Subject: 400 A feeder breaker for our low-voltage boards

We build and refurbish switchboards for workshops and pumping stations. We want our own open-frame, three-pole air circuit breaker for fixed mounting: 400 A at 400 V, 50 Hz, to IEC 60947-2. We would take 4,000 a year.

It has to fit cubicles that already stand. The flat panel has four M8 bolts, 222 mm apart across and 292 mm up; the breaker is set down on the lower pair. Poles are 65 mm apart, with M12 lugs. The upper lug row lies 8 mm below the upper panel bolts and 25 mm off the panel; the lower row lies 36 mm below the lower bolts and 49 mm off it. We have 300 mm of width, with anything that swings, 520 mm of height and 350 mm of depth. Two fitters hang it, so 26 kg at most.

The boards can feed a 25 kA fault. Motor starts of 3,000 A must pass, but 5,000 A must open it at once. The overload setting should go from 400 A down to 300 A or lower, and hold its value from -5 to 40 °C.

It must close by hand, with 200 N at most, and from a 220 V, 50 Hz command, up to once in ten minutes. Closing speed must not depend on the operator. It must open by hand, by remote command, on overload, on short circuit and when the control voltage fails, even if someone is holding the handle. Fitters must be able to inspect the contacts without undoing the busbars.

We aim at a works cost of 350 euros. The maker would be an ordinary switchgear factory: machine shop, foundry contacts, wire and tube bending, plastics and rubber moulding, presses, laser cutting, extrusions, welding, coil winding, electronics, forging, powder metal, printing for small runs, plating and painting.

---

## What the fault and the cubicle ask for

A 25 kA fault peaks at about 2.1 × 25 = 52.5 kA. Neighbouring bars 65 mm apart then push each other with 2×10⁻⁷ × 52,500² / 0.065 = 8.5 kN per metre. Bars and moving contacts therefore need sideways support. In normal service a 35 × 6 copper bar carries 400 / 210 = 1.9 A/mm².

Closing has to be quick whoever turns the handle, and opening has to work from any handle position. The operator's hand may therefore supply energy, but must never be tied rigidly to the contacts.

## The main choices

| Question | Taken | Alternative | Why it loses |
|---|---|---|---|
| Place of the mechanism | in front of the poles | beside them | 195 mm of poles + 206 mm of front plate = 401 mm, against 300 |
| | | below them | 470 + 216 mm of plate, against 520 |
| Closing | spring, let go at the end of the stroke | handle moves the contacts | speed follows the hand |
| | | spring held charged until a second command | another latch and control for a breaker that closes seldom |
| Moving contact | three fingers a pole | one finger | each of three tips feels a ninth of one tip's repulsion |
| Overload sensing | bimetals fed by transformers | electronic unit | a supply, a processor board and its proving weigh on a 350 euro cost |
| Side frames | drawn trays, 2.5 mm | flat plates with welded flanges | five flanges a plate, 40,000 a year, to place and weld |

## One stroke charges, then closes

Handle and magnet both lift the same pull bar, by up to 23 mm. It turns a lever that stretches the closing spring from 270 to 450 N over 21 mm: 360 N × 21 mm = 7.6 J. The return spring adds about 0.5 J. Contact and opening springs take roughly 3 J of that, so there is spare energy for friction. A rubber pad under the plunger and a pack of twenty 1 mm spring leaves above the lever's foot absorb the rest.

While the bar rises, a toggle folds and draws a cradle back until its hook catches on a half-shaft. Then the handle's catch slips off the bar, or the magnet's pulse ends. The spring straightens the toggle, which lifts a slider 30 mm and turns the main shaft 29°.

A pawl drops behind a tooth of the handle's cam just before the hook latches, so nobody can ease the contacts shut. Once closed, a horn on the slider keeps the catch folded and the handle turns idly.

The hand force follows from the spring. 450 N on a 30 mm arm, against the bar's 25.4 mm, gives 530 N; the return spring makes it about 560 N. The catch's tip works at 22.7 mm, so the handle needs at most 12.7 N m, or 127 N at 100 mm along the grip, before friction.

The magnet only needs a pulse: about 45 A for 0.1 s, estimated. The small coil of 710 turns and 4 ohms takes 45² × 4 × 0.1 = 810 J a closing. That warms its 0.8 kg of copper by about 3 K, and is 1.4 W on average at one closing in ten minutes, so it doesn't overheat.

## Contacts that stay shut, and an arc that leaves

Each carrier holds three forged copper arms. A spring of 45 N, 17 mm above the arm's pin, presses a tip that sits about 20 mm above it when closed: 45 × 17 / 20 = 38 N a tip. The pin lies close under the tip, so the current loop through the long tail helps to press the tip on. Ribs on the base stand 0.5 to 0.7 mm from the closed carriers and take side force.

The tips open by about 127 mm × 15° = 33 mm, less the wipe. The arc runs up a horn and a runner into twelve steel plates, 5 mm apart. Slotted baffles let the gas out upward, away from the operator.

One screw frees each chute. It slides 4 mm back and lifts off, with the busbar joint left made.

## Many commands, one latch

The toggle's load, estimated at 350 N, acts on a 43 mm crank. The hook holds it at 87 mm: 350 × 43 / 87 = 173 N. The latch then asks 9 to 16 N of the shunt release, which gives 19 N at 70% of the voltage. But the closing blow puts 1.2 kN on the hook, and the 10 mm half-shaft is only 3.8 mm deep at its notch: its bending there must be worked out, and the hardness of its C45 set to suit, before release. Its notch lets the hook go after about 12°, whatever the handle is doing.

- The button and the shunt release press one lever on the half-shaft.
- The short-circuit armatures strike a common trip bar. Each has a setting screw, set for 4,000 A. Three that strike together at 30 kA would load a moulded trip finger to about 92 MPa, against a strength of 100 to 130, and if it broke, a short circuit might go on burning. So the finger is 10 mm steel on the bar's hexagon, and the insulating comb is moulded round both. The same blow, some 740 N near its tip, gives 740 × 23 / 138 = 123 MPa, perhaps half as much again because steel yields less to it, against a yield point of 355. The comb's paddles take a third each: about 35 MPa, or 53 if the blow grows by half, against their 100 to 130.
- The undervoltage magnet's spring lifts the same bar when the coil is dead, and keeps the hook from latching.
- The bimetals work a snap switch, whose contact feeds the shunt release through the user's opening circuit. An unheated bimetal lever carries the switch's screw, so room temperature moves both sides alike.

## Insulating base, earthed frame

The base is one moulding, 245 × 197 × 30 mm. It parts the live poles from the frame, so it would also cut the earth path. Four steel sleeves through it let the bolts clamp upright and side plate metal to metal; the painted plates must be left bare at these seats.

Both side plates open to the right, so one drawing die serves both.

## Pieces, materials and processes

| Pieces | Material | Process and what it asks |
|---|---|---|
| Side plates | DC01, 2.5 | drawn; generous corners, 2.5 mm inner radius |
| Splitters, pole cranks, toggle links (144,000, 24,000 and 16,000 a year) | DC01, S235 | blanked; dies pay |
| Rear and front plates (4,000 each) | S355, 3 | laser cut, bearing seats reamed in a jig |
| Latch hook | 42CrMo4, 5 | laser cut from tempered plate; barb hardened and ground |
| Trip finger | S355, 10 | laser cut; slipped on the trip bar before the BMC comb is moulded round both |
| Slider, armatures | cast steel | investment cast; working faces finished |
| Linkage pins | C45 | headed, hardened, ground |
| Contact arms | copper | forged with 3° draft, ground to width |
| Contact tips | AgNi on AgSnO2 | sintered; unlike pairs resist welding |
| Base | SMC | compression moulded; pockets open to the back |
| Chutes, pole links | BMC | compression moulded |
| Bobbins of the closing and undervoltage magnets | PA6-GF30 V0 | injection moulded over two slides |
| Yoke | M400-50A | stamped and riveted |

Screws, clips, braids, buffers, rectifier, board relay, capacitors and the snap switch are bought.

## Building it from the back

1. The poles go on the base, then the barriers.
2. Main shaft, trip bar and top rail are trapped between the side plates. Uprights and bar support follow.
3. The mechanism is built on its rear plate and bolted in as a unit, then closed by the front plate.
4. Thermal relay, terminal strip and magnet bracket are added. The closing spring is hooked on from the right, once both plates carry its posts.
5. Control box, auxiliary switch, handle and chutes come last, then setting and test.

## Check against the brief

| Target | Verdict |
|---|---|
| Panel and lug positions | met: 222 × 292 mm; poles 65 mm apart; lug faces 25 and 49 mm off the panel, lug rows 346 - 338 = 8 mm and 54 - 18 = 36 mm below the bolts |
| Width 300 mm | met: 245 mm, 256 mm with the handle swinging |
| Height 520, depth 350 mm | met: 470 and about 313 mm |
| 26 kg | met on an estimate of 23 kg |
| 400 A, 25 kA, IEC 60947-2 | to be tested; the force between bars is worked out for 25 kA, the trip blow for 30 kA |
| 3,000 A passes, 5,000 A opens | to be tested; set to 4,000 A |
| Overload 400 to 300 A, -5 to 40 °C | to be tested; the dial should reach about 256 A |
| 200 N by hand | to be tested; 127 N before friction |
| Closing speed, opening with the handle held | to be tested; spring, pawl and latch provide for both |
| 220 V closing, once in ten minutes | missed as drawn: the relay's contact is rated 40 A, below the 45 A pulse, and at 10% overvoltage the 4 ohm coil can draw 0.9 × 242 / 4 = 54 A. A relay rated to make and break 60 A into rectifier and coil must replace it, perhaps in a larger control box; then to be tested, together with the auxiliary contact that carries the same pulse |
| Opening on every command | missed on overload as drawn: the overload contact must be wired into the opening circuit. If that link is forgotten, nothing guards the cables, so the works must also feed the undervoltage coil through the snap switch's break contact, from the live conductor that feeds the opening circuit, as both contacts share a common; the breaker then stays open until the bimetals cool. To be worked out: the lead's way from the relay's first terminal, past the screw boss above it, to the coil. The other commands are to be tested |
| Contact inspection | missed where the space is closed at 520 mm: the busbars stay on, but each chute's foot, at 312 mm, must rise above the closing magnet's top, at 448 mm, before it can come forward: 136 mm, say 140. Question to the buyer: can these cubicles give 470 + 140 = 610 mm, or a lift-off cover above the chutes? |
| 350 euros | not costed: pieces, labour and setting have to be priced at 4,000 a year; bimetals, the shared die and laser cutting of single plates serve it |

These weak spots stay open:

- When three armatures strike together at 30 kA, the trip arm lands on a plain 4.5 mm pin point, and the steel finger may drive it there half as hard again as a moulded one. The point's bending is to be worked out, and the point thickened if it would yield.
- Latch bite, magnet height, the hand's latching point and both trip currents are set on every breaker, which costs labour; the minutes belong in the costing.
- The upper M12 bolts must go in before the breaker is hung. The buyer has to tell us whether his lugs can be passed over them.
- With no control voltage it can't be closed at all. If he needs to close by hand even then, which we must ask, the whole control supply needs a 220 V, 50 Hz backup; one for the undervoltage release alone would keep the breaker from opening when the control voltage fails.

The model doesn't have these changes yet: it still has the 40 A relay, and lacks the undervoltage coil's feed through the snap switch.

design.py (build123d, millimetres) builds the pieces and their assembly, and ends with product, the parts list, where each made piece names the folder of its shop programs. Its other words: bodies: what moves as one, the first standing still; joins: how the copies of a body hold; joints: a tree, each at 0 in the pose drawn; stops: copies that meet at the end of a range; loops: pins that close a linkage; followers: pushed along until they touch; springs: their two ends; order: each copy with the way it comes from, and how far; show: about six seconds of the product at work; stands: false if it is held, hung or bolted down; mounted: what a wall, door or bench holds; along: threaded on before the wire is fixed; slings: cloth or cord fast to two bodies; yearly: how many are made in a year; spec: the ratings, loads, sizes and flows of such a product; drives: what moves each axis; tools: tool points with their payload; harnesses: wires and cables with their ends, holds and runs, cut to length. Part 1 of 7:

FILE: design.py
"""Open-frame three-pole air circuit breaker, 400 A in the 630 A frame: contacts open, closing spring discharged.

x runs right from the middle pole, y back from the side plates' front flanges, z up from the ends of the lower bars.
Points of the mechanism are (x, z), points of the poles and their shafts (y, z); angles count anticlockwise in those views.
"""
from functools import cache
from math import acos, asin, atan2, cos, degrees, dist, radians, sin, sqrt, tan

from build123d import *


def polar(centre, radius, angle):
    return (centre[0] + radius * cos(radians(angle)), centre[1] + radius * sin(radians(angle)))


def heading(start, end):
    return degrees(atan2(end[1] - start[1], end[0] - start[0]))


def swung(point, angle, origin=(0, 0)):
    """A point of a piece that is turned by angle and has its pivot at origin."""
    return polar(origin, dist((0, 0), point), heading((0, 0), point) + angle)


def seen_from(origin, point):
    return (point[0] - origin[0], point[1] - origin[1])


def knee_of(first, first_length, second, second_length, hand):
    """The pin that joins two links, to the left (1) or right (-1) of the line between their other ends."""
    span = dist(first, second)
    spread = degrees(acos((first_length**2 + span**2 - second_length**2) / (2 * first_length * span)))
    return polar(first, first_length, heading(first, second) + hand * spread)


SIDES = (-1, 1)

# ---------------------------------------------------------------- fits
RUN, PRESS, PLASTIC_PRESS, SIDE_PLAY = 0.05, 0.03, 0.1, 0.2
BUSH_PLAY, SHAFT_PLAY, TRACK_PLAY = 0.1, 0.15, 0.4  # they leave room for zinc, for a bush that closes as it is pressed in, and for the sheet's tolerance
STUD_L, STUD_THREAD, CENTRE_D = 13, 10.5, 3
PIN_D, POST_SEAT_D, POST_GROOVE, POST_REACH, JOURNAL_D, BUSH_D, BUSH_FLANGE = 6, 5, 5, 5, 8, 10, 1
CLIP_GROOVE = (5, 0.75)
CLEAR = {2.5: 2.9, 3: 3.4, 4: 4.5, 5: 5.5, 6: 6.6, 8: 9}
DRAFT, SEAT_DRAFT, FORGING_DRAFT = 1, 0.5, 3

# ---------------------------------------------------------------- frame
HALF_WIDTH, FRAME_DEPTH, FOOT_Z, FRAME_TOP = 122.5, 128, 30, 315
SIDE_T, FLANGE, SIDE_CORNER, FOOT_DEPTH = 2.5, 21, 8, 50
LEFT_WEB, RIGHT_WEB = WEBS = -HALF_WIDTH, 101  # both side plates come from one die and are open to the right
WINDOW_AT, WINDOW_SIZE, WINDOW_R, WINDOW_LIP = (86, 204.5), (34, 120), 5, 5.5
SIDE_HOLES, SIDE_HOLE_D = [(17, 292), (11, 198), (11, 139)], 11
PLATE_BOLT_XS, PLATE_BOLT_ZS, STRIP_BOLT_Z = (-109, 111), (297, 120), 90
FOOT_HOLE, BLANKING_SCREW_X = (111, 56), -68
BASE_BACK, BASE_BOTTOM, BASE_TOP, BASE_WALL = 158, 127, 324, 6
POLE_POCKET_HALF, POLE_POCKETS, NUT_SEAT_HALF, BRAID_BOLT_WAY = 29, [(133, 183), (189, 256), (262, 295)], 14.5, 21
GUIDE_RIB_T, GUIDE_RIB_ZS, GUIDE_RIB_REACH, BASE_SLEEVE = 10, (294, 323), 32, (7, 10)
SIDE_POCKETS = [(101, 117, 154, 218, 4), (101, 117, 224, 294, 4), (23, 42, 301, 319, 1.5), (88, 102, 301, 319, 1.5), (108, 117, 312, 319, 3), (101, 117, 131, 136, 2)]  # x, x, z, z, corner
UPRIGHT_X, UPRIGHT_W, UPRIGHT_T, BASE_BOLT_ZS = 111, 21, 3, (303, 145)
EAR_BACK, EAR_TOP, EAR_BOTTOM, EAR_HOLE_Z, LOWER_RUN_Z = 213, 356, 41, 346, 66
EAR_HOLE_D, EAR_SLOT_W, EAR_SLOT_L = 11, 10, 18
CLEAT_H, CLEAT_BACK = 25, 190
EARTH_Z, TIE_EYE_Y = 97, 58
SUPPORT_T, SUPPORT_SCREW_Z, SUPPORT_BOLT_Z = 6, 76, 73
SUPPORT_RIM = [(HALF_WIDTH, 86.5, 1), (HALF_WIDTH, 69.5, 1), (107, 69.5, 2), (101, 62.5, 2)]  # its right half
RAIL_ENDS, RAIL_FRONT, RAIL_BACK, RAIL_T, RAIL_TONGUE = (-116, 119), 8, 38, 6, (13, 29)
RAIL_BOLTS = [(-108, 15), (111, 21)]
RAIL_TOP = FRAME_TOP - SIDE_T
POLE_PITCH = 65
POLES = [-POLE_PITCH, 0, POLE_PITCH]
BARRIER_XS, BARRIER_T = [k * POLE_PITCH for k in (-1.5, -0.5, 0.5, 1.5)], 1.5
BARRIER_BACK, BARRIER_TOP = 203, 343
BARRIER_FRONT, BARRIER_BOTTOM, BARRIER_STEP_Z, BARRIER_HOOK_Z, BARRIER_GROOVE = 59, 100, 316, 295, 3

# ---------------------------------------------------------------- poles
BAR_W, BAR_T, TERMINAL_HOLE, TERMINAL_EDGE = 35, 6, 13, 18
DIMPLE_D, DIMPLE_POINT, DIMPLE_PITCH, DIMPLE_ROWS = 2, 118, 4, 8
UPPER_SEAT_Z, UPPER_BACK, UPPER_TOP = 303, 194, 356
CONTACT_BOLT_X, CONTACT_BOLT_Y = 7.25, 146
LOWER_FRONT, LOWER_TOP, LOWER_JOG_Z, LOWER_TAIL = 117, 212, 91, 164
BRAID_W, BRAID_T, BRAID_BOLT_Z = 22, 6, 202
FIXED_TIP_W, TIP_W, TIP_H, TIP_T, TIP_CROWN, TIP_Z, TIP_FACE = 24, 7.2, 14, 3, 0.4, 352, 119
FIXED_CONTACT_W, FIXED_CONTACT_T, FIXED_CONTACT_TOP, FIXED_CONTACT_HEEL = 28, 12, TIP_Z + 10, (TIP_FACE + TIP_T, UPPER_SEAT_Z + BAR_T)
RUNNER_W, RUNNER_T, RUNNER_Y, RUNNER_TOP = 20, 2, 143, 430
CARRIER_AT, CARRIER_OPEN, CARRIER_T, CARRIER_W = (110, 225), 13.5, 2, 28
ARM_PIVOT, LINK_EYE, HEEL_STOP = (-1.5, 107), (-15, 58), (-9.5, 40)  # on the carrier
ARM_W, ARM_T, ARM_BOSS_R, ARM_HEEL, HEEL_T, ARM_FORGED_W = 7.8, 10, 7.5, 73, 7, 8.2
ARM_XS = [k * (ARM_W + SHAFT_PLAY) for k in (-1, 0, 1)]
SPRING_SEAT, CARRIER_WEB_ZS, CONTACT_SPRING_L = (-22, 124), (113, 132), 18.5  # on the carrier
SPRING_POCKET, SPRING_POCKET_D, SPRING_POCKET_DEPTH = (0, SPRING_SEAT[1] - ARM_PIVOT[1]), 5.8, 3
TIP_SEAT, TIP_LEAN = (7.5, 19.5), -7  # on the arm; the tips lie square when it has rocked
HORN_ROOT, HORN_TIP = polar(TIP_SEAT, 10, 90 + TIP_LEAN), (-4.5, 49)
ARM_AT, LINK_AT, HEEL_STOP_AT = (swung(p, CARRIER_OPEN, CARRIER_AT) for p in (ARM_PIVOT, LINK_EYE, HEEL_STOP))
BRACKET_W, BRACKET_T, BRACKET_SCREW_ZS = 33.6, 2.5, (224, 243)
CORE_SCREW_Z, CORE_FACE, ARMATURE_AT, ARMATURE_OPEN = 152, 106, (104, 176), 18
SETTING_SCREW, SETTING_BOSS_D, SETTING_BOSS_L = (12, 12), 17, 9
CORE_W, CORE_WALL, ARMATURE_PIN_D, SHIM_T = 47, 4, 4, 0.2
CORE_BOTTOM, CORE_TOP, GAP_SCREW_L = 136, 167, 16
HINGE_W, HINGE_T, HINGE_H, HINGE_EAR, BAR_SCREW_X, BAR_SCREW_Z = 35, 2, 11, 6, 8, 174
ARMATURE_TAIL, GAP_SCREW_AT, ARMATURE_SPRING_L, ARMATURE_PLATE_ZS = (-31, 12), (10, 10), 25, (CORE_BOTTOM - ARMATURE_AT[1], CORE_TOP - ARMATURE_AT[1])
TRANSFORMER_Z, TRANSFORMER_LEG, TRANSFORMER_WINDOW, WINDING_T, WINDING_L = 115, 8, 18, 6, 30
WINDOW_PLAY, SLEEVE_WALL, SLEEVE_OVERHANG, SLEEVE_FLANGE, TRANSFORMER_H = 0.6, 2, 7, 3, 12
TRANSFORMER_Y = LOWER_FRONT + (BAR_T - WINDOW_PLAY) / 2
TRANSFORMER_COIL_Y = TRANSFORMER_Y - TRANSFORMER_WINDOW - TRANSFORMER_LEG / 2

# ---------------------------------------------------------------- arc chutes
CHUTE_HALF, CHUTE_FRONT, CHUTE_BACK, CHUTE_TOP, CHUTE_ROOM = 21, 38, 157, 470, 16
CHUTE_SCREWS = [(43.5, 457), (96.5, 457), (151.5, 457), (151.5, 393.5), (43.5, 383)]
CHUTE_WALL, CHUTE_SEAT, CHUTE_SEAT_D, CHUTE_NOTCH_D, CHUTE_FOOT_Y, CHUTE_FOOT_TOP = 11, 18, 9, 12, 30, 330
SPLITTER_YS, SPLITTER_T, SPLITTER_HALF = [58 + 7 * k for k in range(12)], 2, 17.5
SPLITTER_Z, SPLITTER_H, SPLITTER_NOTCH = 385, 50, [(2, 28, 1.5), (2, 18, 3), (12, 0, 1)]
BAFFLE_ZS, BAFFLE_T, BAFFLE_L, BAFFLE_SLOTS, BAFFLE_PITCH, BAFFLE_SLOT = (438.5, 443.5), 2, 96, 11, 8, (26, 3.5)
CHUTE_MID, CHUTE_RIB_H, CHUTE_RIB_HALF, CHUTE_MOUTH, OUTLET_BARS, OUTLET_PITCH = (CHUTE_FRONT + CHUTE_BACK) / 2, 2.5, 5.5, 5, 6, 15
CHUTE_HOOK = [(146, 324), (158.2, 324), (158.2, 319), (154.5, 319), (154.5, 312), (163, 312), (163, 333), (146, 333)]
HOOK_TOE_XS, HOOK_RELIEF, BOLT_RELIEF, CHUTE_SLIDE = (24.5, 30.5), (150, 158.7, 305, 320), (140, 153.5, 318, 327.5), 4
TERMINAL_RELIEF, PIN_RELIEF = (151.5, 165, 305, 350), (68, 122, 318, 340)

# ---------------------------------------------------------------- main shaft and trip bar
SHAFT_AT, SHAFT_AF, SHAFT_JOURNAL, SHAFT_BUSH_D, SHAFT_BUSH_L, SHAFT_SWING = (41, 257), 17, 14, 17, 8, 29
CRANK_R, CRANK_HUB_R, CRANK_END_R, CRANK_T, POLE_LINK_L, POLE_LINK_T = 31, 16, 7, 4, 34, 10
CRANK_PIN = knee_of(SHAFT_AT, CRANK_R, LINK_AT, POLE_LINK_L, 1)
CRANK_ANGLE = heading(SHAFT_AT, CRANK_PIN)
DRIVE_ARM_R, DRIVE_ARM_T, NOSE_D, DRIVE_ARM_OPEN = 60, 6, 12, 180 + SHAFT_SWING / 2
NOSE_AT = polar(SHAFT_AT, DRIVE_ARM_R, DRIVE_ARM_OPEN)
STOP_ARM_X, STOP_ARM_T, BELL_CRANK_T, STOP_LIMB_R, BUFFER_AT, BUFFER_D, BUFFER_L = 107, 10, 6, 6, (11, 272), 16, 12
BUFFER_REACH = HALF_WIDTH - SIDE_T - STOP_ARM_X
BELL_CRANK_X = RIGHT_WEB - BUFFER_REACH
STOP_TOE = polar((0, 0), 33, heading(SHAFT_AT, BUFFER_AT) - degrees(asin((BUFFER_D / 2 + STOP_LIMB_R) / dist(SHAFT_AT, BUFFER_AT))))
OPENING_CRANK, OPENING_ANCHOR, OPENING_XS = 215, (16, 165), (-95, BELL_CRANK_X)
OPENING_EYE = polar(SHAFT_AT, CRANK_R, OPENING_CRANK)
TRIP_BAR_AT, TRIP_BAR_AF, PADDLE_L, PADDLE_W, PADDLE_ANGLE, FINGER_X, FINGER_L = (47.5, 199), 10, 42, 20, -20, 30, 46
FINGER_W, FINGER_HUB_R, COMB_R, COMB_ROOT_AT, COMB_ROOT_R, COMB_TIP_R, COMB_FILLET = 10, 9, 8, (0, -1.5), 4.5, 2, 2
FINGER_ROOT_AT, FINGER_ROOT_R, COMB_BRIDGE = (0, -3.5), 6.5, (14, 20, 15)
COMB_EYE_R, COMB_SPRING_X = 33.5, -7
COMB_EYE = polar(TRIP_BAR_AT, COMB_EYE_R, PADDLE_ANGLE + 180)

# ---------------------------------------------------------------- mechanism
PLATE_T, PLATE_GAP = 3, 36
REAR_FACE = -PLATE_T
FRONT_BACK = REAR_FACE - PLATE_GAP
FRONT_FACE = FRONT_BACK - PLATE_T
REAR_HALF, PLATE_BOTTOM, STRIP_BOTTOM = 121, 99, 82
FRONT_LEFT, FRONT_RIGHT, FRONT_TOP, NOTCH = -102, 104, 302, (-55, 238.5)
TOP_PILLARS, LOW_PILLARS, PILLAR_TOP = [(-43, 294.5), (72, 294.5)], [(-90.5, 106), (53, 118.5)], 302.5
HANDLE_AT, HALF_SHAFT_AT, CRADLE_AT, LEVER_AT = (-6.5, 276), (-59.5, 233), (-81.5, 148.5), (33.5, 185.5)
ANCHOR_AT, TIE_PIN_AT, STAY_PIN_AT, BUTTON_AT, STROKE_PIN_AT = (93, 296), (9.5, 119.5), (37, 261), (-86.5, 219.5), (9, 173)
LEAF_PACK_AT, LEAVES, LEAF_W, LEAF_T, LEAF_PLAY = (56.5, 159.5), 20, 11.5, 1, 0.6
LEAF_PACK_BOTTOM = LEAF_PACK_AT[1] - LEAVES * LEAF_T / 2
FLAG_WINDOW_AT, FLAG_WINDOW, SIGHT_HOLE_AT, SIGHT_HOLE_D, STROKE_WINDOW_D = (-40, 211), (18, 19, 1.5), (-13, 230), 7, 21
RATING_LABEL_AT, WARNING_LABEL_AT, TYPE_LABEL_AT = (57, 225.5), (71.5, 275), (-20, 116)
# The linkage lies in five layers about MID_Y; each is given by its rear face
MID_Y, CORE_T, LINK_T = -18, 6, 3
CORE_Y = MID_Y + CORE_T / 2
INNER_YS = (CORE_Y + SIDE_PLAY + LINK_T, CORE_Y - CORE_T - SIDE_PLAY)
OUTER_YS = (INNER_YS[0] + SIDE_PLAY + LINK_T, INNER_YS[1] - LINK_T - SIDE_PLAY)
INNER_SPAN, OUTER_SPAN = INNER_YS[0] - INNER_YS[1] + LINK_T, OUTER_YS[0] - OUTER_YS[1] + LINK_T
SLIDER_X, SLIDER_DROP, TOGGLE_L, PUSH_LINK_L, CRADLE_R = -45, 37, 38, 92, 43
SLIDER_STROKE = 2 * (SHAFT_AT[1] - NOSE_AT[1])
SLIDER_PIN = (SLIDER_X, NOSE_AT[1] - SLIDER_DROP)
SLIDER_H, SHOE_T, SHOE_TONGUE, SHOE_SCREW_ZS, FLAG_SCREW_X = SLIDER_DROP + 12, 3, 8, (12, 19), 4
SLIDER_HALF, SLIDER_SLOT_ZS, SHOE_ENDS, SHOE_BACK, FLAG_T = 7, (SLIDER_PIN[1] - 26, 279), (-18, 23), SHOE_T + TRACK_PLAY / 2, 1
PUSH_PIN, SPRING_PIN = polar(LEVER_AT, 30, -75), polar(LEVER_AT, 30, 40)
KNEE = knee_of(SLIDER_PIN, TOGGLE_L, PUSH_PIN, PUSH_LINK_L, -1)
CRADLE_PIN = knee_of(CRADLE_AT, CRADLE_R, KNEE, TOGGLE_L, -1)
# The hook latches at CRADLE_SWING, after LATCH_LIFT of the pull bar's stroke, and overruns to CRADLE_RESET
CRADLE_SWING, CRADLE_RESET, LATCH_LIFT, HOOK_Y, HOOK_T, HOOK_PLAY, HOOK_THROAT, CRANK_SLEEVE_D = 40, 43, 22, -31, 5, 1, 10.5, 9
HOOK_REACH, BARB_W, BARB_DROP, BARB_EDGE_R, BARB_PAD = dist(CRADLE_AT, HALF_SHAFT_AT), 5.5, 0.4, 0.3, 2.5
HALF_SHAFT_SWING, HALF_SHAFT_D, TRIP_ANGLE, TRIP_LEVER_Y, TRIP_LEVER_T, TRIP_PAD_Z, TRIP_ARM_Y = 23.8, 10, 14, -22.5, 4.5, 213, 11
TRIP_TAIL, TRIP_TAIL_R, LATCH_STOP_D, LATCH_STOP_L, LATCH_STOP_THROW, PAD_PLAY = (-57, 208), 3.5, 12, 12, 1.2, 1
LATCH_STOP_AT = polar(polar(TRIP_TAIL, TRIP_TAIL_R + LATCH_STOP_D / 2, 195), LATCH_STOP_THROW, -90)
TRIP_SPRING_EYE, TRIP_SPRING_POST = (-19, 223), (-19, 185)
HANDLE_SWING, HANDLE_SHAFT_D, HANDLE_BACK, HANDLE_FRONT, HANDLE_L, HANDLE_SCREW_Y = 110, 12, -54, -99, 132.5, -71
HANDLE_FLAT, HANDLE_SEAT_L, HANDLE_INSERT_AF, HANDLE_BUSH_D = 4.5, 34, 17, 16
HUB_R, GRIP_TIP_R, HANDLE_SCREW_SINK, GRIP_RIBS = 17, 7, 4, [((0, -17), (0, -95)), *[((s * 4.5, -28), (s * 3.5, -68)) for s in SIDES]]
GRIP_LEAN = degrees(asin((HUB_R - GRIP_TIP_R) / HANDLE_L))
CAM_R, CAM_HUB_R, CAM_CORNER_R, CAM_FROM, CAM_TO, CAM_STOP_R = 30.5, 13, 4, 75, 132, 25.5
CATCH_ANGLE, CATCH_PIVOT, CATCH_TIP, CATCH_EYE, CATCH_ANCHOR = -55, (13.5, -3), (22.6, -2), (-1.5, -9.5), (-20.5, 1)  # about the handle
CATCH_TIP_R, CATCH_BORE, CATCH_FOLD, CATCH_PEG_D, CATCH_SPRING_Y, LIFT_PIN_D = 3, 5.2, 68, 2.2, -18.5, 10
CATCH_AT, CATCH_EYE_AT, CATCH_ANCHOR_AT = (swung(p, CATCH_ANGLE, HANDLE_AT) for p in (CATCH_PIVOT, CATCH_EYE, CATCH_ANCHOR))
CAM_STOP_AT = polar(HANDLE_AT, CAM_STOP_R, CAM_FROM - degrees(asin(PIN_D / 2 / CAM_STOP_R)))
RATCHET_R, RATCHET_DEPTH, RATCHET_FROM, RATCHET_PITCH, RATCHET_LAND, RATCHET_RAKE, RATCHET_TEETH = 19.5, 2.2, 176, 21, 4, 3, 2
PAWL_R, PAWL_BOSS_R, PAWL_L, PAWL_TAIL, PAWL_SPRING_REACH, PAWL_SPRING_WAY, PAWL_SWING = 30, 6, 15.5, 12.5, 38, 243, 40
CAM_CORNER = polar(HANDLE_AT, CAM_R - CAM_CORNER_R, CAM_TO + HANDLE_SWING - degrees(asin(CAM_CORNER_R / (CAM_R - CAM_CORNER_R))))
PAWL_AT = knee_of(HANDLE_AT, PAWL_R, CAM_CORNER, CAM_CORNER_R + PAWL_BOSS_R, 1)
PAWL_EYE, PAWL_SPRING_POST = (polar(PAWL_AT, reach, PAWL_SPRING_WAY) for reach in (PAWL_TAIL, PAWL_SPRING_REACH))
PAWL_SPRING_Y = (REAR_FACE + INNER_YS[0]) / 2
PAWL_STUD_L, TRIP_STOP_D, TRIP_STOP_L = 10.5, 4.5, 5
# The slider's horn, about the handle, as it stands when the breaker is closed
HORN_T, HORN_RIM = 3, [(-32, -23), (-21, -35.5, 6), (-2, -35.5, 6), (11, -21, 6), (11, -16.3, 0.5), (15, -15.2, 3.5), (20.2, -7, 0.4), (20.2, -20, 6), (1, -42.5, 10), (-24, -42.5, 10), (-32, -32.5)]
HANDLE_SPRING_POST, LIFT_PIN_AT, CATCH_PIN_D, CATCH_GROOVE, CAM_PIN_D, CAM_WELD_D, ANCHOR_GROOVE = (-3, 205), (19.5, 269.5), 5, 4, 3, 15, 8
THRUST_SIZE, THRUST_BOLT_PITCH = (17.8, 34, 20), 18
THRUST_AT = (LIFT_PIN_AT[0] + LIFT_PIN_D / 2 + RUN + THRUST_SIZE[0] / 2, 282.5)
LEVER_BORE, LEVER_SEAT_D, LEVER_RIM, LEVER_STUD, LIFT_STUD = 12, 15, (17, 1), (8, 14), (8, 12)
STROKE_HEAD, STROKE_SLOT, STROKE_SLOT_ANGLE = 12, (1.2, 1), 50
STROKE_SHOULDER, STROKE_STEM, STROKE_NECK, STROKE_HEAD_T = 5, (8, 4), (3, 1.6), 2
STROKE_TOP = STROKE_SHOULDER + STROKE_STEM[1] + STROKE_NECK[1] + STROKE_HEAD_T
RETURN_Y = INNER_YS[1] - LINK_T - STROKE_TOP + STROKE_HEAD_T + STROKE_NECK[1] / 2
BUTTON_D, BUTTON_L = 16, 22
BUTTON_STROKE, BUTTON_SPRING_L, BUTTON_COLLAR_T, TANG_L, TANG_W, TAIL_W = 13, 20.5, 2, 17, 6, 5
RAMP_ANGLE, TRIP_PAD_R = 36, 2
LINK_R, PUSH_LINK_BOW, LEVER_WEB_R, LEVER_SOLE_Z, STROKE_SHANK, STROKE_JOURNAL, STROKE_RIM = 6.5, (36, 8), 13, 128, 12, 15, 5
LEAF_SHOULDER, LEAF_NOTCH, TOE_LAG, OVERSHOOT, RIVET_SINK = 9.5, (3, 20), 5, 4.5, STROKE_SHANK + 1.6

# ---------------------------------------------------------------- closing magnet
MAGNET_X, MAGNET_Y, MAGNET_STROKE = 14.5, -27, LATCH_LIFT + 1
YOKE_W, YOKE_T, YOKE_BOTTOM, YOKE_TOP = 122, 24, 346, 447.5
COIL_WINDOW_W, COIL_BOTTOM, COIL_TOP = 84, 368.5, 427.5
YOKE_RIVETS = [(-37, 437), (0, 437), (37, 437), (-51.5, 417), (51.5, 417), (-51.5, 376.5), (51.5, 376.5)]
YOKE_BOLT_X, YOKE_BOLT_Z, YOKE_BOLT_FIT = 37.5, 356.5, 8.1
PLUNGER_W, PLUNGER_T, PLUNGER_BOTTOM, PLUNGER_H, PLUNGER_PIN_Z, CLEVIS_DEPTH, CLEVIS_PLAY = 40, 23, 334, 56, 342, 17, 0.5
COIL_SIZE, COIL_EYE, BOBBIN_FLANGE, POLE_FLANGE = (78, 60), (PLUNGER_W + 6, PLUNGER_T + 5.5, 2.5), 3, 1.5
PULL_BAR_W, PULL_BAR_T, GUIDE_POST_AT = 16, 4, (MAGNET_X, 215)
SADDLE_T, SADDLE_TOP, SADDLE_BOLT_YS = 2.5, 321.5, (-31, -12)
SADDLE_SHIMS, SADDLE_SHIM_T, TOP_PILLAR_W = 4, 0.25, 12
SADDLE_FOOT_Z = PILLAR_TOP + SADDLE_SHIMS * SADDLE_SHIM_T
SADDLE_LEG_X, SADDLE_FOOT_X, SADDLE_DEPTH, CHANNEL_HALF, PULL_BAR_SLOT = 47.5, 65, 34, 46, (PULL_BAR_W + 3, PULL_BAR_T + 2, 1)
PAD_SIZE, PAD_SLOT, PAD_T = (48, 20, 2), (PULL_BAR_W + 3, PULL_BAR_T + 3, 1.5), PLUNGER_BOTTOM - SADDLE_TOP - SADDLE_T

# ---------------------------------------------------------------- releases and controls
RELEASE_T, RELEASE_H, RELEASE_R, RELEASE_REACH, RELEASE_STROKE = 2.5, 36.5, 19, 25, 13
RELEASE_POLE_L, RELEASE_POLE_FLANGE, RELEASE_POLE_BORE, RELEASE_RUN_UP = 8, (14, 0.8), 7, 1.3
SHUNT_SPRING_L = RELEASE_POLE_L + RELEASE_STROKE
RELEASE_SCREWS, RELEASE_CAP_SCREWS, RELEASE_CAP_FRONT = [(26, 9.5), (26, 25)], [(-12, 0), (12, 0)], 9
RELEASE_TERMINAL, RELEASE_CORE_D, RELEASE_ROD_D, RELEASE_TAB, RELEASE_HOLE_AT = (8.5, -18, 41), 12, 4, (0, 32, 4.5, 32, 2), (-10, 20)
SHUNT_AT = (-98, REAR_FACE - RELEASE_REACH, 241)
# The undervoltage release is an a.c. magnet on an EI 66 core; its points count from the middle of its pole faces
UNDER_AT, UNDER_LEG, UNDER_STACK, UNDER_STANDOFF, UNDER_SWING, CHEEK_T = (38.5, 171), 11, 32, 12, 4.5, 1.5
UNDER_HALF, UNDER_Y, UNDER_SCREWS = 3 * UNDER_LEG, UNDER_STANDOFF + CHEEK_T + UNDER_STACK / 2, [(s * 28, -39) for s in SIDES]
UNDER_PIVOT, UNDER_LIP, UNDER_HORN_X, UNDER_EYE, UNDER_PACKET_T = (-UNDER_HALF, UNDER_LEG / 2), (40, 4), 13.5, (28, 17), 3.5
UNDER_EYE_AT, UNDER_EYE_Y = swung(UNDER_EYE, 0, UNDER_AT), UNDER_Y - UNDER_PACKET_T / 2
UNDER_STOP = swung(seen_from(UNDER_PIVOT, (UNDER_LIP[0] - 3, UNDER_LIP[1] + ARMATURE_PIN_D / 2)), UNDER_SWING, UNDER_PIVOT)
UNDER_SPRING_POST, PRONG_X, PRONG_R, PRONG_DROP = (UNDER_AT[0] + UNDER_EYE[0], 266), UNDER_AT[0] + UNDER_HORN_X, 16, 10
SHADING_X, SHADING_T, SHADING_DEPTH, RESIDUAL_GAP, UNDER_FLANGE, UNDER_WINDING = 7, 1.5, 2, 0.1, 1.5, 8.3
LONG_POSTS = [*[(x, OPENING_ANCHOR[1]) for x in (*OPENING_XS, COMB_SPRING_X)], TRIP_SPRING_POST, UNDER_SPRING_POST]
AUX_AT, AUX_H, AUX_FOOT, AUX_SCREW_Y, AUX_TRAVEL = (-STOP_ARM_X, 66, FRAME_TOP), 102.5, 4, 29.5, 4
AUX_FACE, AUX_FLOOR, AUX_BAY, AUX_LEG, AUX_TERMINAL_T = -7.5, 4, 17.5, -5.5, 1.5
AUX_HALF, AUX_FOOT_HALF, AUX_BACK_T, COVER_RIBS, COVER_RIB_PITCH, COVER_FIELD_Z = 25, 34, 4.5, 24, 2.8, 48
AUX_ROWS = [96 - 15.3 * k for k in range(6)]
AUX_COVER_SCREWS, AUX_COVER_T = [(s * 14.8, z - 9.2) for s in SIDES for z in (AUX_ROWS[0], AUX_ROWS[-1])], 2
AUX_MID, AUX_SILL, AUX_ROD_D, AUX_SPRING_L, CLAMP_WASHER = (AUX_FACE + AUX_FLOOR) / 2, 6, 6, 16, (7, 6, 0.8)
CONTACT_D, CONTACT_T, CONTACT_R, CONTACT_Y, OVERTRAVEL, AUX_CEILING, AUX_HEADROOM = 3, 0.6, 0.4, 9.7, 1, AUX_H - 2, 3.5
BRIDGE_X, BRIDGE_W, BRIDGE_T, BRIDGE_PEG, INSULATOR_D, INSULATOR_T = -3.5, 7.6, 1, (3, 0.6), 7.2, 0.8
# Break and make contacts take turns from the top. For each pair, the heights of its two bridges' contact sides
BRIDGE_ZS = [(upper + AUX_LEG - 2 * CONTACT_T, lower + AUX_LEG + AUX_TERMINAL_T + 2 * CONTACT_T + AUX_TRAVEL - OVERTRAVEL) for upper, lower in zip(AUX_ROWS[::2], AUX_ROWS[1::2])]
BRIDGE_SPRING_L = BRIDGE_ZS[0][0] - BRIDGE_ZS[0][1] - 2 * (BRIDGE_T + INSULATOR_T)
AUX_LOBE = (AUX_AT[1], 266)
BLOCK_W, BLOCK_H, BLOCK_SEAT, BLOCK_BORE_H, BLOCK_SCREW_X, BLOCK_SCREW_RISE = 20.5, 17, 13, 7.5, 5, 5.5
BLOCK_WELL_D, TERMINAL_SCREW_D = 5.3, 2.5
PILLAR_L, PILLAR_W, PILLAR_ZS, PILLAR_CORNER, PILLAR_BORE = 14.5, 4, (-2.5, 3.5), 0.5, 2.6
STRIP_AT, STRIP_WAYS, STRIP_PITCH = (-102, -39, 380.5), 10, 9.5
STRIP_BRACKET_Y, STRIP_BRACKET_T, STRIP_BRACKET_W, STRIP_FOOT_Y, STRIP_HALF = -38, 2, 32, 25, STRIP_WAYS * STRIP_PITCH / 2
BOX_X, BOX_W, BOX_T, BOX_FRONT, BOX_BACK, BOX_BOTTOM, BOX_TOP = -67.5, 40, 1.5, -37, 6, 333, 424
BOX_LABEL_Z, BOX_FOOT_Y, BOX_FOOT_SCREWS, BOX_COVER_SCREWS = 374, 21, [(-13, 14), (13, 14)], [(-6, 326), (6, 326)]
BOARD_Z, BOARD_STANDOFF, BOARD_T, BOARD_SIZE, BOARD_HOLE_D, BOARD_HOLES = 393.5, 6, 1.6, (35, 54, 1), 3.2, [(-13.5, 5.5), (13.5, 5.5)]
BOX_GROMMET, GROMMET_D, RECTIFIER_Z, RECTIFIER_H, RECTIFIER_TAB = (-10, -9), 13, 350, 11, 9
POWER_RELAY_Y, POWER_RELAY_H, POWER_RELAY_TABS, TAB_H = -12.3, 20, [(3, 7), (9, -7)], 8  # on the board
POWER_RELAY_PINS = {1.1: [(-9.4, -5.1), (-9.4, 5.1)], 1.6: [(3.26, 8.9), (5.8, -8.9)]}  # holes of the T90 relay's footprint
BOX_BLOCK_AT, BOX_WAYS, BOX_PITCH = (-65, -31.5, 429), 3, 11
CASE_AT, CASE_SIZE, CASE_WALL, CASE_SCREW_Z = (-102.5, 370), (25, 74, 37), 2, 41
CASE_HOLE_Z, CAPACITOR_Z, CAPACITOR_D, CAPACITOR_L, CAPACITOR_PITCH, CAPACITOR_TAG = 28.5, 14, 18, 25, 7.5, (0.5, 2, 3)
CAPACITOR_SEAT = CASE_SIZE[2] - 2 * CASE_WALL
CAPACITOR_FACE = STRIP_BRACKET_Y + STRIP_BRACKET_T + CAPACITOR_SEAT - CAPACITOR_L
RELAY_LEFT, RELAY_RIGHT, RELAY_FRONT, RELAY_BACK, RELAY_BOTTOM, RELAY_TOP = 11, 85, 13, 31, 55, 124
RELAY_FIN_PITCH, RELAY_SCREW_XS, RELAY_DIAL_AT, RELAY_TERMINAL_Z, RELAY_LEDGE = 14.5, (17, 73), (73, 74.5), 63, (3.5, 2.5)
DIAL_HOUSING, DIAL_HEAD, DIAL_TICK, DIAL_TICKS, DIAL_SCALE = (62, 84, 66, 86, 1), (13, 2), (1.8, 0.5), 5, 130
RELAY_TERMINAL_XS = [RELAY_LEFT + 1.25 + RELAY_FIN_PITCH * (k + 0.5) for k in range(3)]
RELAY_COVER_SCREWS = [(RELAY_LEFT + 4, STRIP_BOLT_Z), (RELAY_RIGHT - 4, RELAY_BOTTOM + 4)]
RELAY_FLOOR, RELAY_COVER_T, RELAY_SLIDE_Z, RELAY_SLIDE_T, RELAY_TRAVEL, COLD_ROOM = RELAY_FRONT + 6, 1.5, 116, 1.5, 3.7, 1
BLADE_FRONT, BLADE_W, BLADE_ROOT, BLADE_TOP, BLADE_SLIT, SLIT_TOP, TAG_W, TAG_END = 22, 8, 77, 120, 1.5, 114, 3, 36.5
BIMETAL_XS, BIMETAL_T, COMPENSATOR_T, SLIDE_GUIDES = (21, 31, 41), 0.6, 0.3, [(46, 48), (75, RELAY_RIGHT)]
TAG_ZS, BLADE_FOOT = [BLADE_ROOT - TAG_W / 2 - k * (TAG_W + BLADE_SLIT) for k in range(2)], BLADE_ROOT - 2 * TAG_W - BLADE_SLIT
DIAL_D, ECCENTRIC_D, ECCENTRICITY, DIAL_STUB_D, DIAL_RING, DIAL_RING_SEAT, DIAL_LUG = 9.4, 6.6, 1, 4, (9, 1.5), (11.7, 2), (8, 20)
DIAL_START, CURL_R = 90 - DIAL_SCALE / 2, ECCENTRIC_D / 2 + RUN
ECCENTRIC_AT = polar(RELAY_DIAL_AT, ECCENTRICITY, DIAL_START)
COMPENSATOR_X = ECCENTRIC_AT[0] - CURL_R - COMPENSATOR_T / 2
# A sub-miniature snap switch to DIN 41635 B, about the middle of its base
SNAP_AT, SNAP_SEAT, SNAP_SIZE, SNAP_HOLES, SNAP_TAGS, SNAP_TAG_L = (57, 94), 22.5, (9.5, 19.8, 6.4), [(2.9, s * 4.75) for s in SIDES], (-8, 8, 0), 3.5
SNAP_TIP, SNAP_PLUNGER, SNAP_TRAVEL, SNAP_Y = (12, 2.7), (4.5, 2.4, 2.9), 1.8, SNAP_SEAT + SNAP_SIZE[2] / 2
TRIM_AT, TRIM_SCREW_L, TRIM_REACH, TRIM_HOLE_D = (BLADE_FRONT + BLADE_W / 2, SNAP_AT[1] + SNAP_TIP[1]), 6, 1, 3.2


# ================================================================ features that many pieces share
def block(x0, x1, y0, y1, z0, z1, mode=Mode.ADD):
    with Locations(((x0 + x1) / 2, (y0 + y1) / 2, (z0 + z1) / 2)):
        Box(abs(x1 - x0), abs(y1 - y0), abs(z1 - z0), mode=mode)


def span(u0, u1, v0, v1, radius=0, mode=Mode.ADD):
    with Locations(((u0 + u1) / 2, (v0 + v1) / 2)):
        if radius:
            RectangleRounded(abs(u1 - u0), abs(v1 - v0), radius, mode=mode)
        else:
            Rectangle(abs(u1 - u0), abs(v1 - v0), mode=mode)


def holes(diameter, *points):
    with Locations(*points):
        Circle(diameter / 2, mode=Mode.SUBTRACT)


def rounds(plane, diameter, length, *points, mode=Mode.SUBTRACT, taper=0):
    """Bores, or bosses, from a plane along its normal."""
    with BuildSketch(plane) as circles:
        with Locations(*points):
            Circle(diameter / 2)
    extrude(circles.sketch, length, taper=taper, mode=mode)


def cored(plane, diameter, length, *points):
    """Moulded holes that widen from this plane toward the root of their pins."""
    rounds(plane, diameter, length, *points, taper=-SEAT_DRAFT)


def centre_hole(end):
    """The 90 degree centre in a shaft's upper end."""
    with Locations((0, 0, end - CENTRE_D / 4)):
        Cone(0, CENTRE_D / 2, CENTRE_D / 2, mode=Mode.SUBTRACT)


def outline(*corners):
    """A face through corners (u, v), or (u, v, radius) where they are rounded."""
    points = [c[:2] for c in corners]
    area = sum(a[0] * b[1] - a[1] * b[0] for a, b in zip(points, points[1:] + points[:1]))
    with BuildSketch() as face:
        Polygon(*(points if area > 0 else points[::-1]), align=None)
        for u, v, radius in (c for c in corners if len(c) == 3):
            fillet(face.vertices().sort_by_distance((u, v, 0))[0], radius)
    return face.sketch


def limb(start, start_r, end, end_r):
    """Two round ends and the tangents between them."""
    along, spread = heading(start, end), degrees(acos((start_r - end_r) / dist(start, end)))
    left = [polar(start, start_r, along + spread), polar(end, end_r, along + spread)]
    right = [polar(start, start_r, along - spread), polar(end, end_r, along - spread)]
    with BuildSketch() as face:
        with BuildLine():
            Line(*right)
            ThreePointArc(right[1], polar(end, end_r, along), left[1])
            Line(left[1], left[0])
            ThreePointArc(left[0], polar(start, start_r, along + 180), right[0])
        make_face()
    return face.sketch


def bent(thickness, radius, *path):
    """The section of a strip whose middle follows path, with this inner radius at each bend."""
    ways = [heading(a, b) for a, b in zip(path, path[1:])]
    sides = {1: [], -1: []}
    for point, before, after in zip(path, ways[:1] + ways, ways + ways[-1:]):
        turn = (after - before + 180) % 360 - 180
        for hand, corners in sides.items():
            corner = polar(point, thickness / 2 / cos(radians(turn / 2)), before + turn / 2 + 90 * hand)
            corners.append((*corner, radius + thickness * (turn * hand < 0)) if abs(turn) > 0.01 else corner)
    return outline(*sides[-1], *sides[1][::-1])


def turned(start, *steps, bore=0, lead_in=0.3):
    """The half section, about Z, of steps (diameter, length) that rise from start."""
    points, z = [], start
    for diameter, length in steps:
        points += [(diameter / 2, z), (diameter / 2, z + length)]
        z += length
    first, last = points[0][0], points[-1][0]
    points = [(first - lead_in, start), (first, start + lead_in), *points[1:-1], (last, z - lead_in), (last - lead_in, z)]
    return Plane.XZ * outline((bore / 2, start), *points, (bore / 2, z))


def sector(radius, start, stop):
    with BuildSketch() as face:
        with BuildLine():
            Polyline(polar((0, 0), radius, stop), (0, 0), polar((0, 0), radius, start))
            CenterArc((0, 0), radius, start, stop - start)
        make_face()
    return face.sketch


def flatted(diameter, flat, angle=90):
    """A round seat with one flat, this far from its axis."""
    with BuildSketch() as seat:
        Circle(diameter / 2)
        with Locations(polar((0, 0), flat + diameter / 2, angle)):
            Rectangle(diameter, diameter, rotation=angle, mode=Mode.SUBTRACT)
    return seat.sketch


def both_ways(face, height, draft=DRAFT, mode=Mode.ADD):
    """A moulded or forged form that tapers to both sides of its parting."""
    for way in (1, -1):
        extrude(face, way * height, taper=draft, mode=mode)


def facing_front(y):
    """The plane of (x, z) at this depth; its normal points at the operator."""
    return Plane.XZ.offset(-y)


# ================================================================ standard parts
HEXAGON = {3: (5.5, 2, 2.4), 4: (7, 2.8, 3.2), 5: (8, 3.5, 4.7), 6: (10, 4, 5.2), 8: (13, 5.3, 6.8)}  # flats, head, nut
WASHER = {3: (3.2, 7, 0.5), 4: (4.3, 9, 0.8), 5: (5.3, 10, 1), 6: (6.4, 12, 1.6), 8: (8.4, 16, 1.6)}  # bore, outside, height
CONICAL_WASHER, TOOTHED_WASHER = {6: (6.4, 14, 1.5), 8: (8.4, 18, 2)}, (4.3, 8, 0.5)  # DIN 6796 and DIN 6798, pressed flat
SPRING_WASHER = {5: (5.1, 8.7, 1.2), 6: (6.1, 11, 1.6), 8: (8.1, 14, 2)}
PAN_HEAD = {2.2: (4.2, 1.8), 2.5: (5, 2.1), 2.9: (5.5, 2.4), 3: (5.6, 2.4), 4: (8, 3.1), 5: (9.5, 3.7), 6: (12, 4.6)}
INSERT = {3: (4.6, 6, 5), 4: (6, 6, 5.5)}  # outside, length, thread
E_CLIP = {3.2: (7, 0.6), 5: (11, 0.7), 7: (14, 0.9)}  # outside, thickness
FLAT_5, LOCKED_5 = WASHER[5][2], WASHER[5][2] + SPRING_WASHER[5][2]
FLAT_6, LOCKED_6 = WASHER[6][2], WASHER[6][2] + SPRING_WASHER[6][2]
FLAT_8, LOCKED_8 = WASHER[8][2], WASHER[8][2] + SPRING_WASHER[8][2]


def hexagon(flats, height):
    with BuildPart() as head:
        with BuildSketch():
            RegularPolygon(flats / 2, 6, major_radius=False)
        extrude(amount=height)
        revolve(turned(0, (1.17 * flats, height), lead_in=0.08 * flats), Axis.Z, mode=Mode.INTERSECT)
    return head.part


def cross_recess(top, width, depth):
    with BuildSketch(Plane.XY.offset(top)) as cross:
        Rectangle(width, width / 4)
        Rectangle(width / 4, width)
    extrude(cross.sketch, -depth, mode=Mode.SUBTRACT)


@cache
def make_bolt(size, length, head="crossed"):
    """A plain, an indented or a crossed head, which is indented too."""
    flats, height, _ = HEXAGON[size]
    with BuildPart() as bolt:
        add(hexagon(flats, height))
        rounds(Plane.XY, size, -length, (0, 0), mode=Mode.ADD)
        chamfer(bolt.edges().sort_by(Axis.Z)[0], 0.6)
        if head != "plain":
            rounds(Plane.XY.offset(height), 0.8 * flats, -0.4, (0, 0), taper=45)
        if head == "crossed":
            cross_recess(height, 0.55 * flats, 0.6 * height)
    return bolt.part


@cache
def make_nut(size):
    flats, _, height = HEXAGON[size]
    with BuildPart() as nut:
        add(hexagon(flats, height))
        rounds(Plane.XY, size, height, (0, 0))
    return nut.part


@cache
def make_screw(size, length):
    head, height = PAN_HEAD[size]
    with BuildPart() as screw:
        rounds(Plane.XY, head, height, (0, 0), mode=Mode.ADD)
        fillet(screw.edges().sort_by(Axis.Z)[-1], 0.55 * height)
        rounds(Plane.XY, size, -length, (0, 0), mode=Mode.ADD)
        cross_recess(height, 0.55 * head, 0.55 * height)
    return screw.part


@cache
def make_cap_screw(size, length):
    with BuildPart() as screw:
        revolve(turned(-length, (size, length), (1.5 * size + 1, size), lead_in=0.4), Axis.Z)
        with BuildSketch(Plane.XY.offset(size)):
            RegularPolygon((size - 1) / 2, 6, major_radius=False)
        extrude(amount=-size / 2, mode=Mode.SUBTRACT)
    return screw.part


@cache
def make_ring(bore, outside, height):
    with BuildPart() as ring:
        with BuildSketch():
            Circle(outside / 2)
            holes(bore, (0, 0))
        extrude(amount=height)
    return ring.part


def make_washer(size):
    return make_ring(*WASHER[size])


@cache
def make_spring_washer(size):
    bore, outside, height = SPRING_WASHER[size]
    with BuildPart() as washer:
        add(make_ring(bore, outside, height))
        block(0, outside, -0.3, 0.3, 0, height, Mode.SUBTRACT)
    return washer.part


@cache
def make_clip(groove):
    outside, thickness = E_CLIP[groove]
    with BuildPart() as clip:
        add(make_ring(groove, outside, thickness))
        block(0, outside, -0.4 * groove, 0.4 * groove, 0, thickness, Mode.SUBTRACT)
    return clip.part


@cache
def make_dowel(diameter, length):
    with BuildPart() as dowel:
        revolve(turned(0, (diameter, length), lead_in=diameter / 10), Axis.Z)
    return dowel.part


@cache
def make_set_screw(size, length):
    with BuildPart() as screw:
        revolve(turned(-length, (size, length), lead_in=0.45), Axis.Z)
        with BuildSketch():
            RegularPolygon(size / 4, 6, major_radius=False)
        extrude(amount=-min(size, 0.4 * length), mode=Mode.SUBTRACT)
    return screw.part


def make_spring_pin(diameter, length):
    with BuildPart() as pin:
        revolve(turned(0, (diameter + PRESS, length), bore=0.6 * diameter, lead_in=0.5), Axis.Z)
        block(0, diameter, -0.3, 0.3, 0, length, Mode.SUBTRACT)
    return pin.part


@cache
def make_insert(size):
    """Blind, with its mouth on z = 0."""
    outside, length, thread = INSERT[size]
    with BuildPart() as insert:
        rounds(Plane.XY, outside, -length, (0, 0), mode=Mode.ADD)
        rounds(Plane.XY, size, -thread, (0, 0))
    return insert.part


@cache
def make_rivet():
    """Flat headed and semi-tubular, as set; its rolled end bears on z = 0."""
    head = (7, 1)
    with BuildPart() as rivet:
        revolve(turned(-YOKE_T - head[1], head, (4, YOKE_T), head, lead_in=0.6), Axis.Z)
        rounds(Plane.XY.offset(head[1]), 3.6, -head[1], (0, 0), taper=45)
    return rivet.part

# ================================================================ pins, posts, bushes and springs
def headed_pin(grip, diameter=PIN_D, groove=5):
    """The head bears on z = 0; the groove for the clip begins one grip below it."""
    width = E_CLIP[groove][1] + RUN
    with BuildPart() as pin:
        revolve(turned(-grip - 2, (diameter - RUN, 2 - width), (groove, width), (diameter - RUN, grip), (1.5 * diameter, 1.5)), Axis.Z)
    return pin.part


SHORT_GRIP, LONG_GRIP = INNER_SPAN + SIDE_PLAY, OUTER_SPAN + SIDE_PLAY
CARRIER_GRIP, PIVOT_GRIP, ARMATURE_GRIP = CARRIER_W + SIDE_PLAY, BRACKET_W + SIDE_PLAY, HINGE_W + SIDE_PLAY


@cache
def make_short_pin():
    return headed_pin(SHORT_GRIP)


@cache
def make_long_pin():
    return headed_pin(LONG_GRIP)


@cache
def make_carrier_pin():
    return headed_pin(CARRIER_GRIP)


@cache
def make_pivot_pin():
    return headed_pin(PIVOT_GRIP)


@cache
def make_armature_pin():
    return headed_pin(ARMATURE_GRIP, ARMATURE_PIN_D, 3.2)


@cache
def make_short_post():
    """An anchor with a groove for a spring's hook."""
    with BuildPart() as post:
        revolve(turned(-PLATE_T, (POST_SEAT_D + 2 * PRESS, PLATE_T), (PIN_D, POST_REACH - 0.8), (POST_GROOVE, 1.6), (PIN_D, 0.5), (7.5, 1.2)), Axis.Z)
    return post.part


STOP_FOOT = (14, REAR_FACE - INNER_YS[0] - SIDE_PLAY)


def make_cam_stop():
    """Bolted through the rear plate; its thick foot reaches to the first cam"""
    with BuildPart() as stop:
        revolve(turned(-STUD_L, (6, STUD_L), STOP_FOOT, (PIN_D, INNER_SPAN), lead_in=0.6), Axis.Z)
    return stop.part


def make_pawl_post():
    """Bolted through the rear plate; the pawl turns on it behind a clip, and its plain point behind the nut ends the trip arm's swing"""
    with BuildPart() as post:
        revolve(turned(-PAWL_STUD_L - TRIP_STOP_L, (TRIP_STOP_D, TRIP_STOP_L), (6, PAWL_STUD_L), STOP_FOOT, (POST_SEAT_D - SHAFT_PLAY, LINK_T + SIDE_PLAY + RUN),
                       (3.2, E_CLIP[3.2][1] + RUN), (POST_SEAT_D - SHAFT_PLAY, 1.3), lead_in=0.5), Axis.Z)
        chamfer(post.edges().filter_by_position(Axis.Z, -PAWL_STUD_L - 0.01, -PAWL_STUD_L + 0.01).sort_by(SortBy.RADIUS)[-1], 0.5)
    return post.part


@cache
def make_long_post():
    with BuildPart() as post:
        revolve(turned(-PLATE_T, (PIN_D + 2 * PRESS, PLATE_T), (8, OPENING_ANCHOR[0] - 1), (POST_GROOVE, 2), (10, 2)), Axis.Z)
    return post.part


def flanged_bush(bore, outside, length, flange, flange_t):
    with BuildPart() as bush:
        revolve(turned(-length, (outside + PRESS, length), (flange, flange_t), bore=bore), Axis.Z)
    return bush.part


@cache
def make_small_bush():
    return flanged_bush(JOURNAL_D, BUSH_D, PLATE_T, 13.5, BUSH_FLANGE)


@cache
def make_shaft_bush():
    return flanged_bush(SHAFT_JOURNAL, SHAFT_BUSH_D, SHAFT_BUSH_L, 19.5, BUSH_FLANGE)


def make_handle_bush():
    return flanged_bush(HANDLE_SHAFT_D, HANDLE_BUSH_D, INNER_YS[1] - LINK_T - SIDE_PLAY - FRONT_FACE, 23, 1.5)


def coil_spring(outside, wire, length):
    return make_ring(outside - 2 * wire, outside, length)


# Tension springs: outside, wire, and the two pins (place, diameter) that the hooks go round
CLOSING_SPRING = (26, 3.4, (SPRING_PIN, PIN_D), (ANCHOR_AT, ANCHOR_GROOVE))
OPENING_SPRING = (12, 1.6, (OPENING_ANCHOR, POST_GROOVE), (OPENING_EYE, -PIN_D + 2.4))
HANDLE_SPRING = (7, 0.8, (HANDLE_SPRING_POST, POST_GROOVE), (CATCH_AT, CATCH_GROOVE))
RETURN_SPRING = (9.2, 1, (TIE_PIN_AT, POST_GROOVE), (STROKE_PIN_AT, STROKE_NECK[0]))
CATCH_SPRING = (4, 0.35, (CATCH_ANCHOR_AT, CAM_PIN_D), (CATCH_EYE_AT, CATCH_PEG_D))
COMB_SPRING = (8, 0.5, (OPENING_ANCHOR, POST_GROOVE), (COMB_EYE, 0.7))
TRIP_SPRING = (9, 0.7, (TRIP_SPRING_POST, POST_GROOVE), (TRIP_SPRING_EYE, POST_GROOVE))
PAWL_SPRING = (7, 0.7, (PAWL_SPRING_POST, POST_GROOVE), (PAWL_EYE, POST_GROOVE))
UNDER_SPRING = (9, 1.1, ((OPENING_ANCHOR[0], UNDER_SPRING_POST[1]), POST_GROOVE), ((UNDER_EYE_Y - POST_REACH, UNDER_EYE_AT[1]), POST_GROOVE))
CLOSING_LOOP_R, CLOSING_HOOKS, CLOSING_CONE = 6, (12.5, 20.5), 5


def hook_ends(spring):
    """Where the wire of each hook lies: beyond its pin, or, in a hole (negative diameter), at its near side."""
    _, wire, (first, first_d), (second, second_d) = spring
    return polar(first, (first_d + wire) / 2, heading(second, first)), polar(second, (second_d + wire) / 2, heading(first, second))


def spring_hook(wire, loop, end, way, reach):
    """From the coils' end, this far from the crown, round to the hook's mouth."""
    centre = (0, end + way * loop)
    with BuildLine(Plane.XZ) as hook:
        Line((loop, end + way * reach), (loop, centre[1]))
        CenterArc(centre, loop, 0, -way * 230)
    with BuildSketch(Plane((loop, 0, end + way * reach))) as section:
        Circle(0.49 * wire)
    sweep(section.sketch, hook.line)


def tension_spring(spring, shank=0):
    outside, wire, length = *spring[:2], dist(*hook_ends(spring))
    reach = outside - wire + shank
    with BuildPart() as coil:
        with Locations((0, 0, reach)):
            add(coil_spring(outside, wire, length - 2 * reach))
        for way, end in zip((1, -1), (0, length)):
            spring_hook(wire, (outside - wire) / 2, end, way, reach)
        block(-outside, outside, -outside, outside, 0, length, Mode.INTERSECT)
    return coil.part


def make_closing_spring():
    """Its end coils are coned down to small loops, which halves the bending in the hooks."""
    outside, wire, length = *CLOSING_SPRING[:2], dist(*hook_ends(CLOSING_SPRING))
    low, high, mean = CLOSING_HOOKS[0], length - CLOSING_HOOKS[1], (outside - wire) / 2
    wall = [(CLOSING_LOOP_R, low), (mean, low + CLOSING_CONE), (mean, high - CLOSING_CONE), (CLOSING_LOOP_R, high)]
    with BuildPart() as coil:
        revolve(Plane.XZ * outline(*[(r + wire / 2, z) for r, z in wall], *[(r - wire / 2, z) for r, z in wall[::-1]]), Axis.Z)
        for way, end, reach in zip((1, -1), (0, length), CLOSING_HOOKS):
            spring_hook(wire, CLOSING_LOOP_R, end, way, reach)
        block(-outside, outside, -outside, outside, 0, length, Mode.INTERSECT)
    return coil.part


def make_pawl_spring():
    return tension_spring(PAWL_SPRING)


def make_opening_spring():
    return tension_spring(OPENING_SPRING)
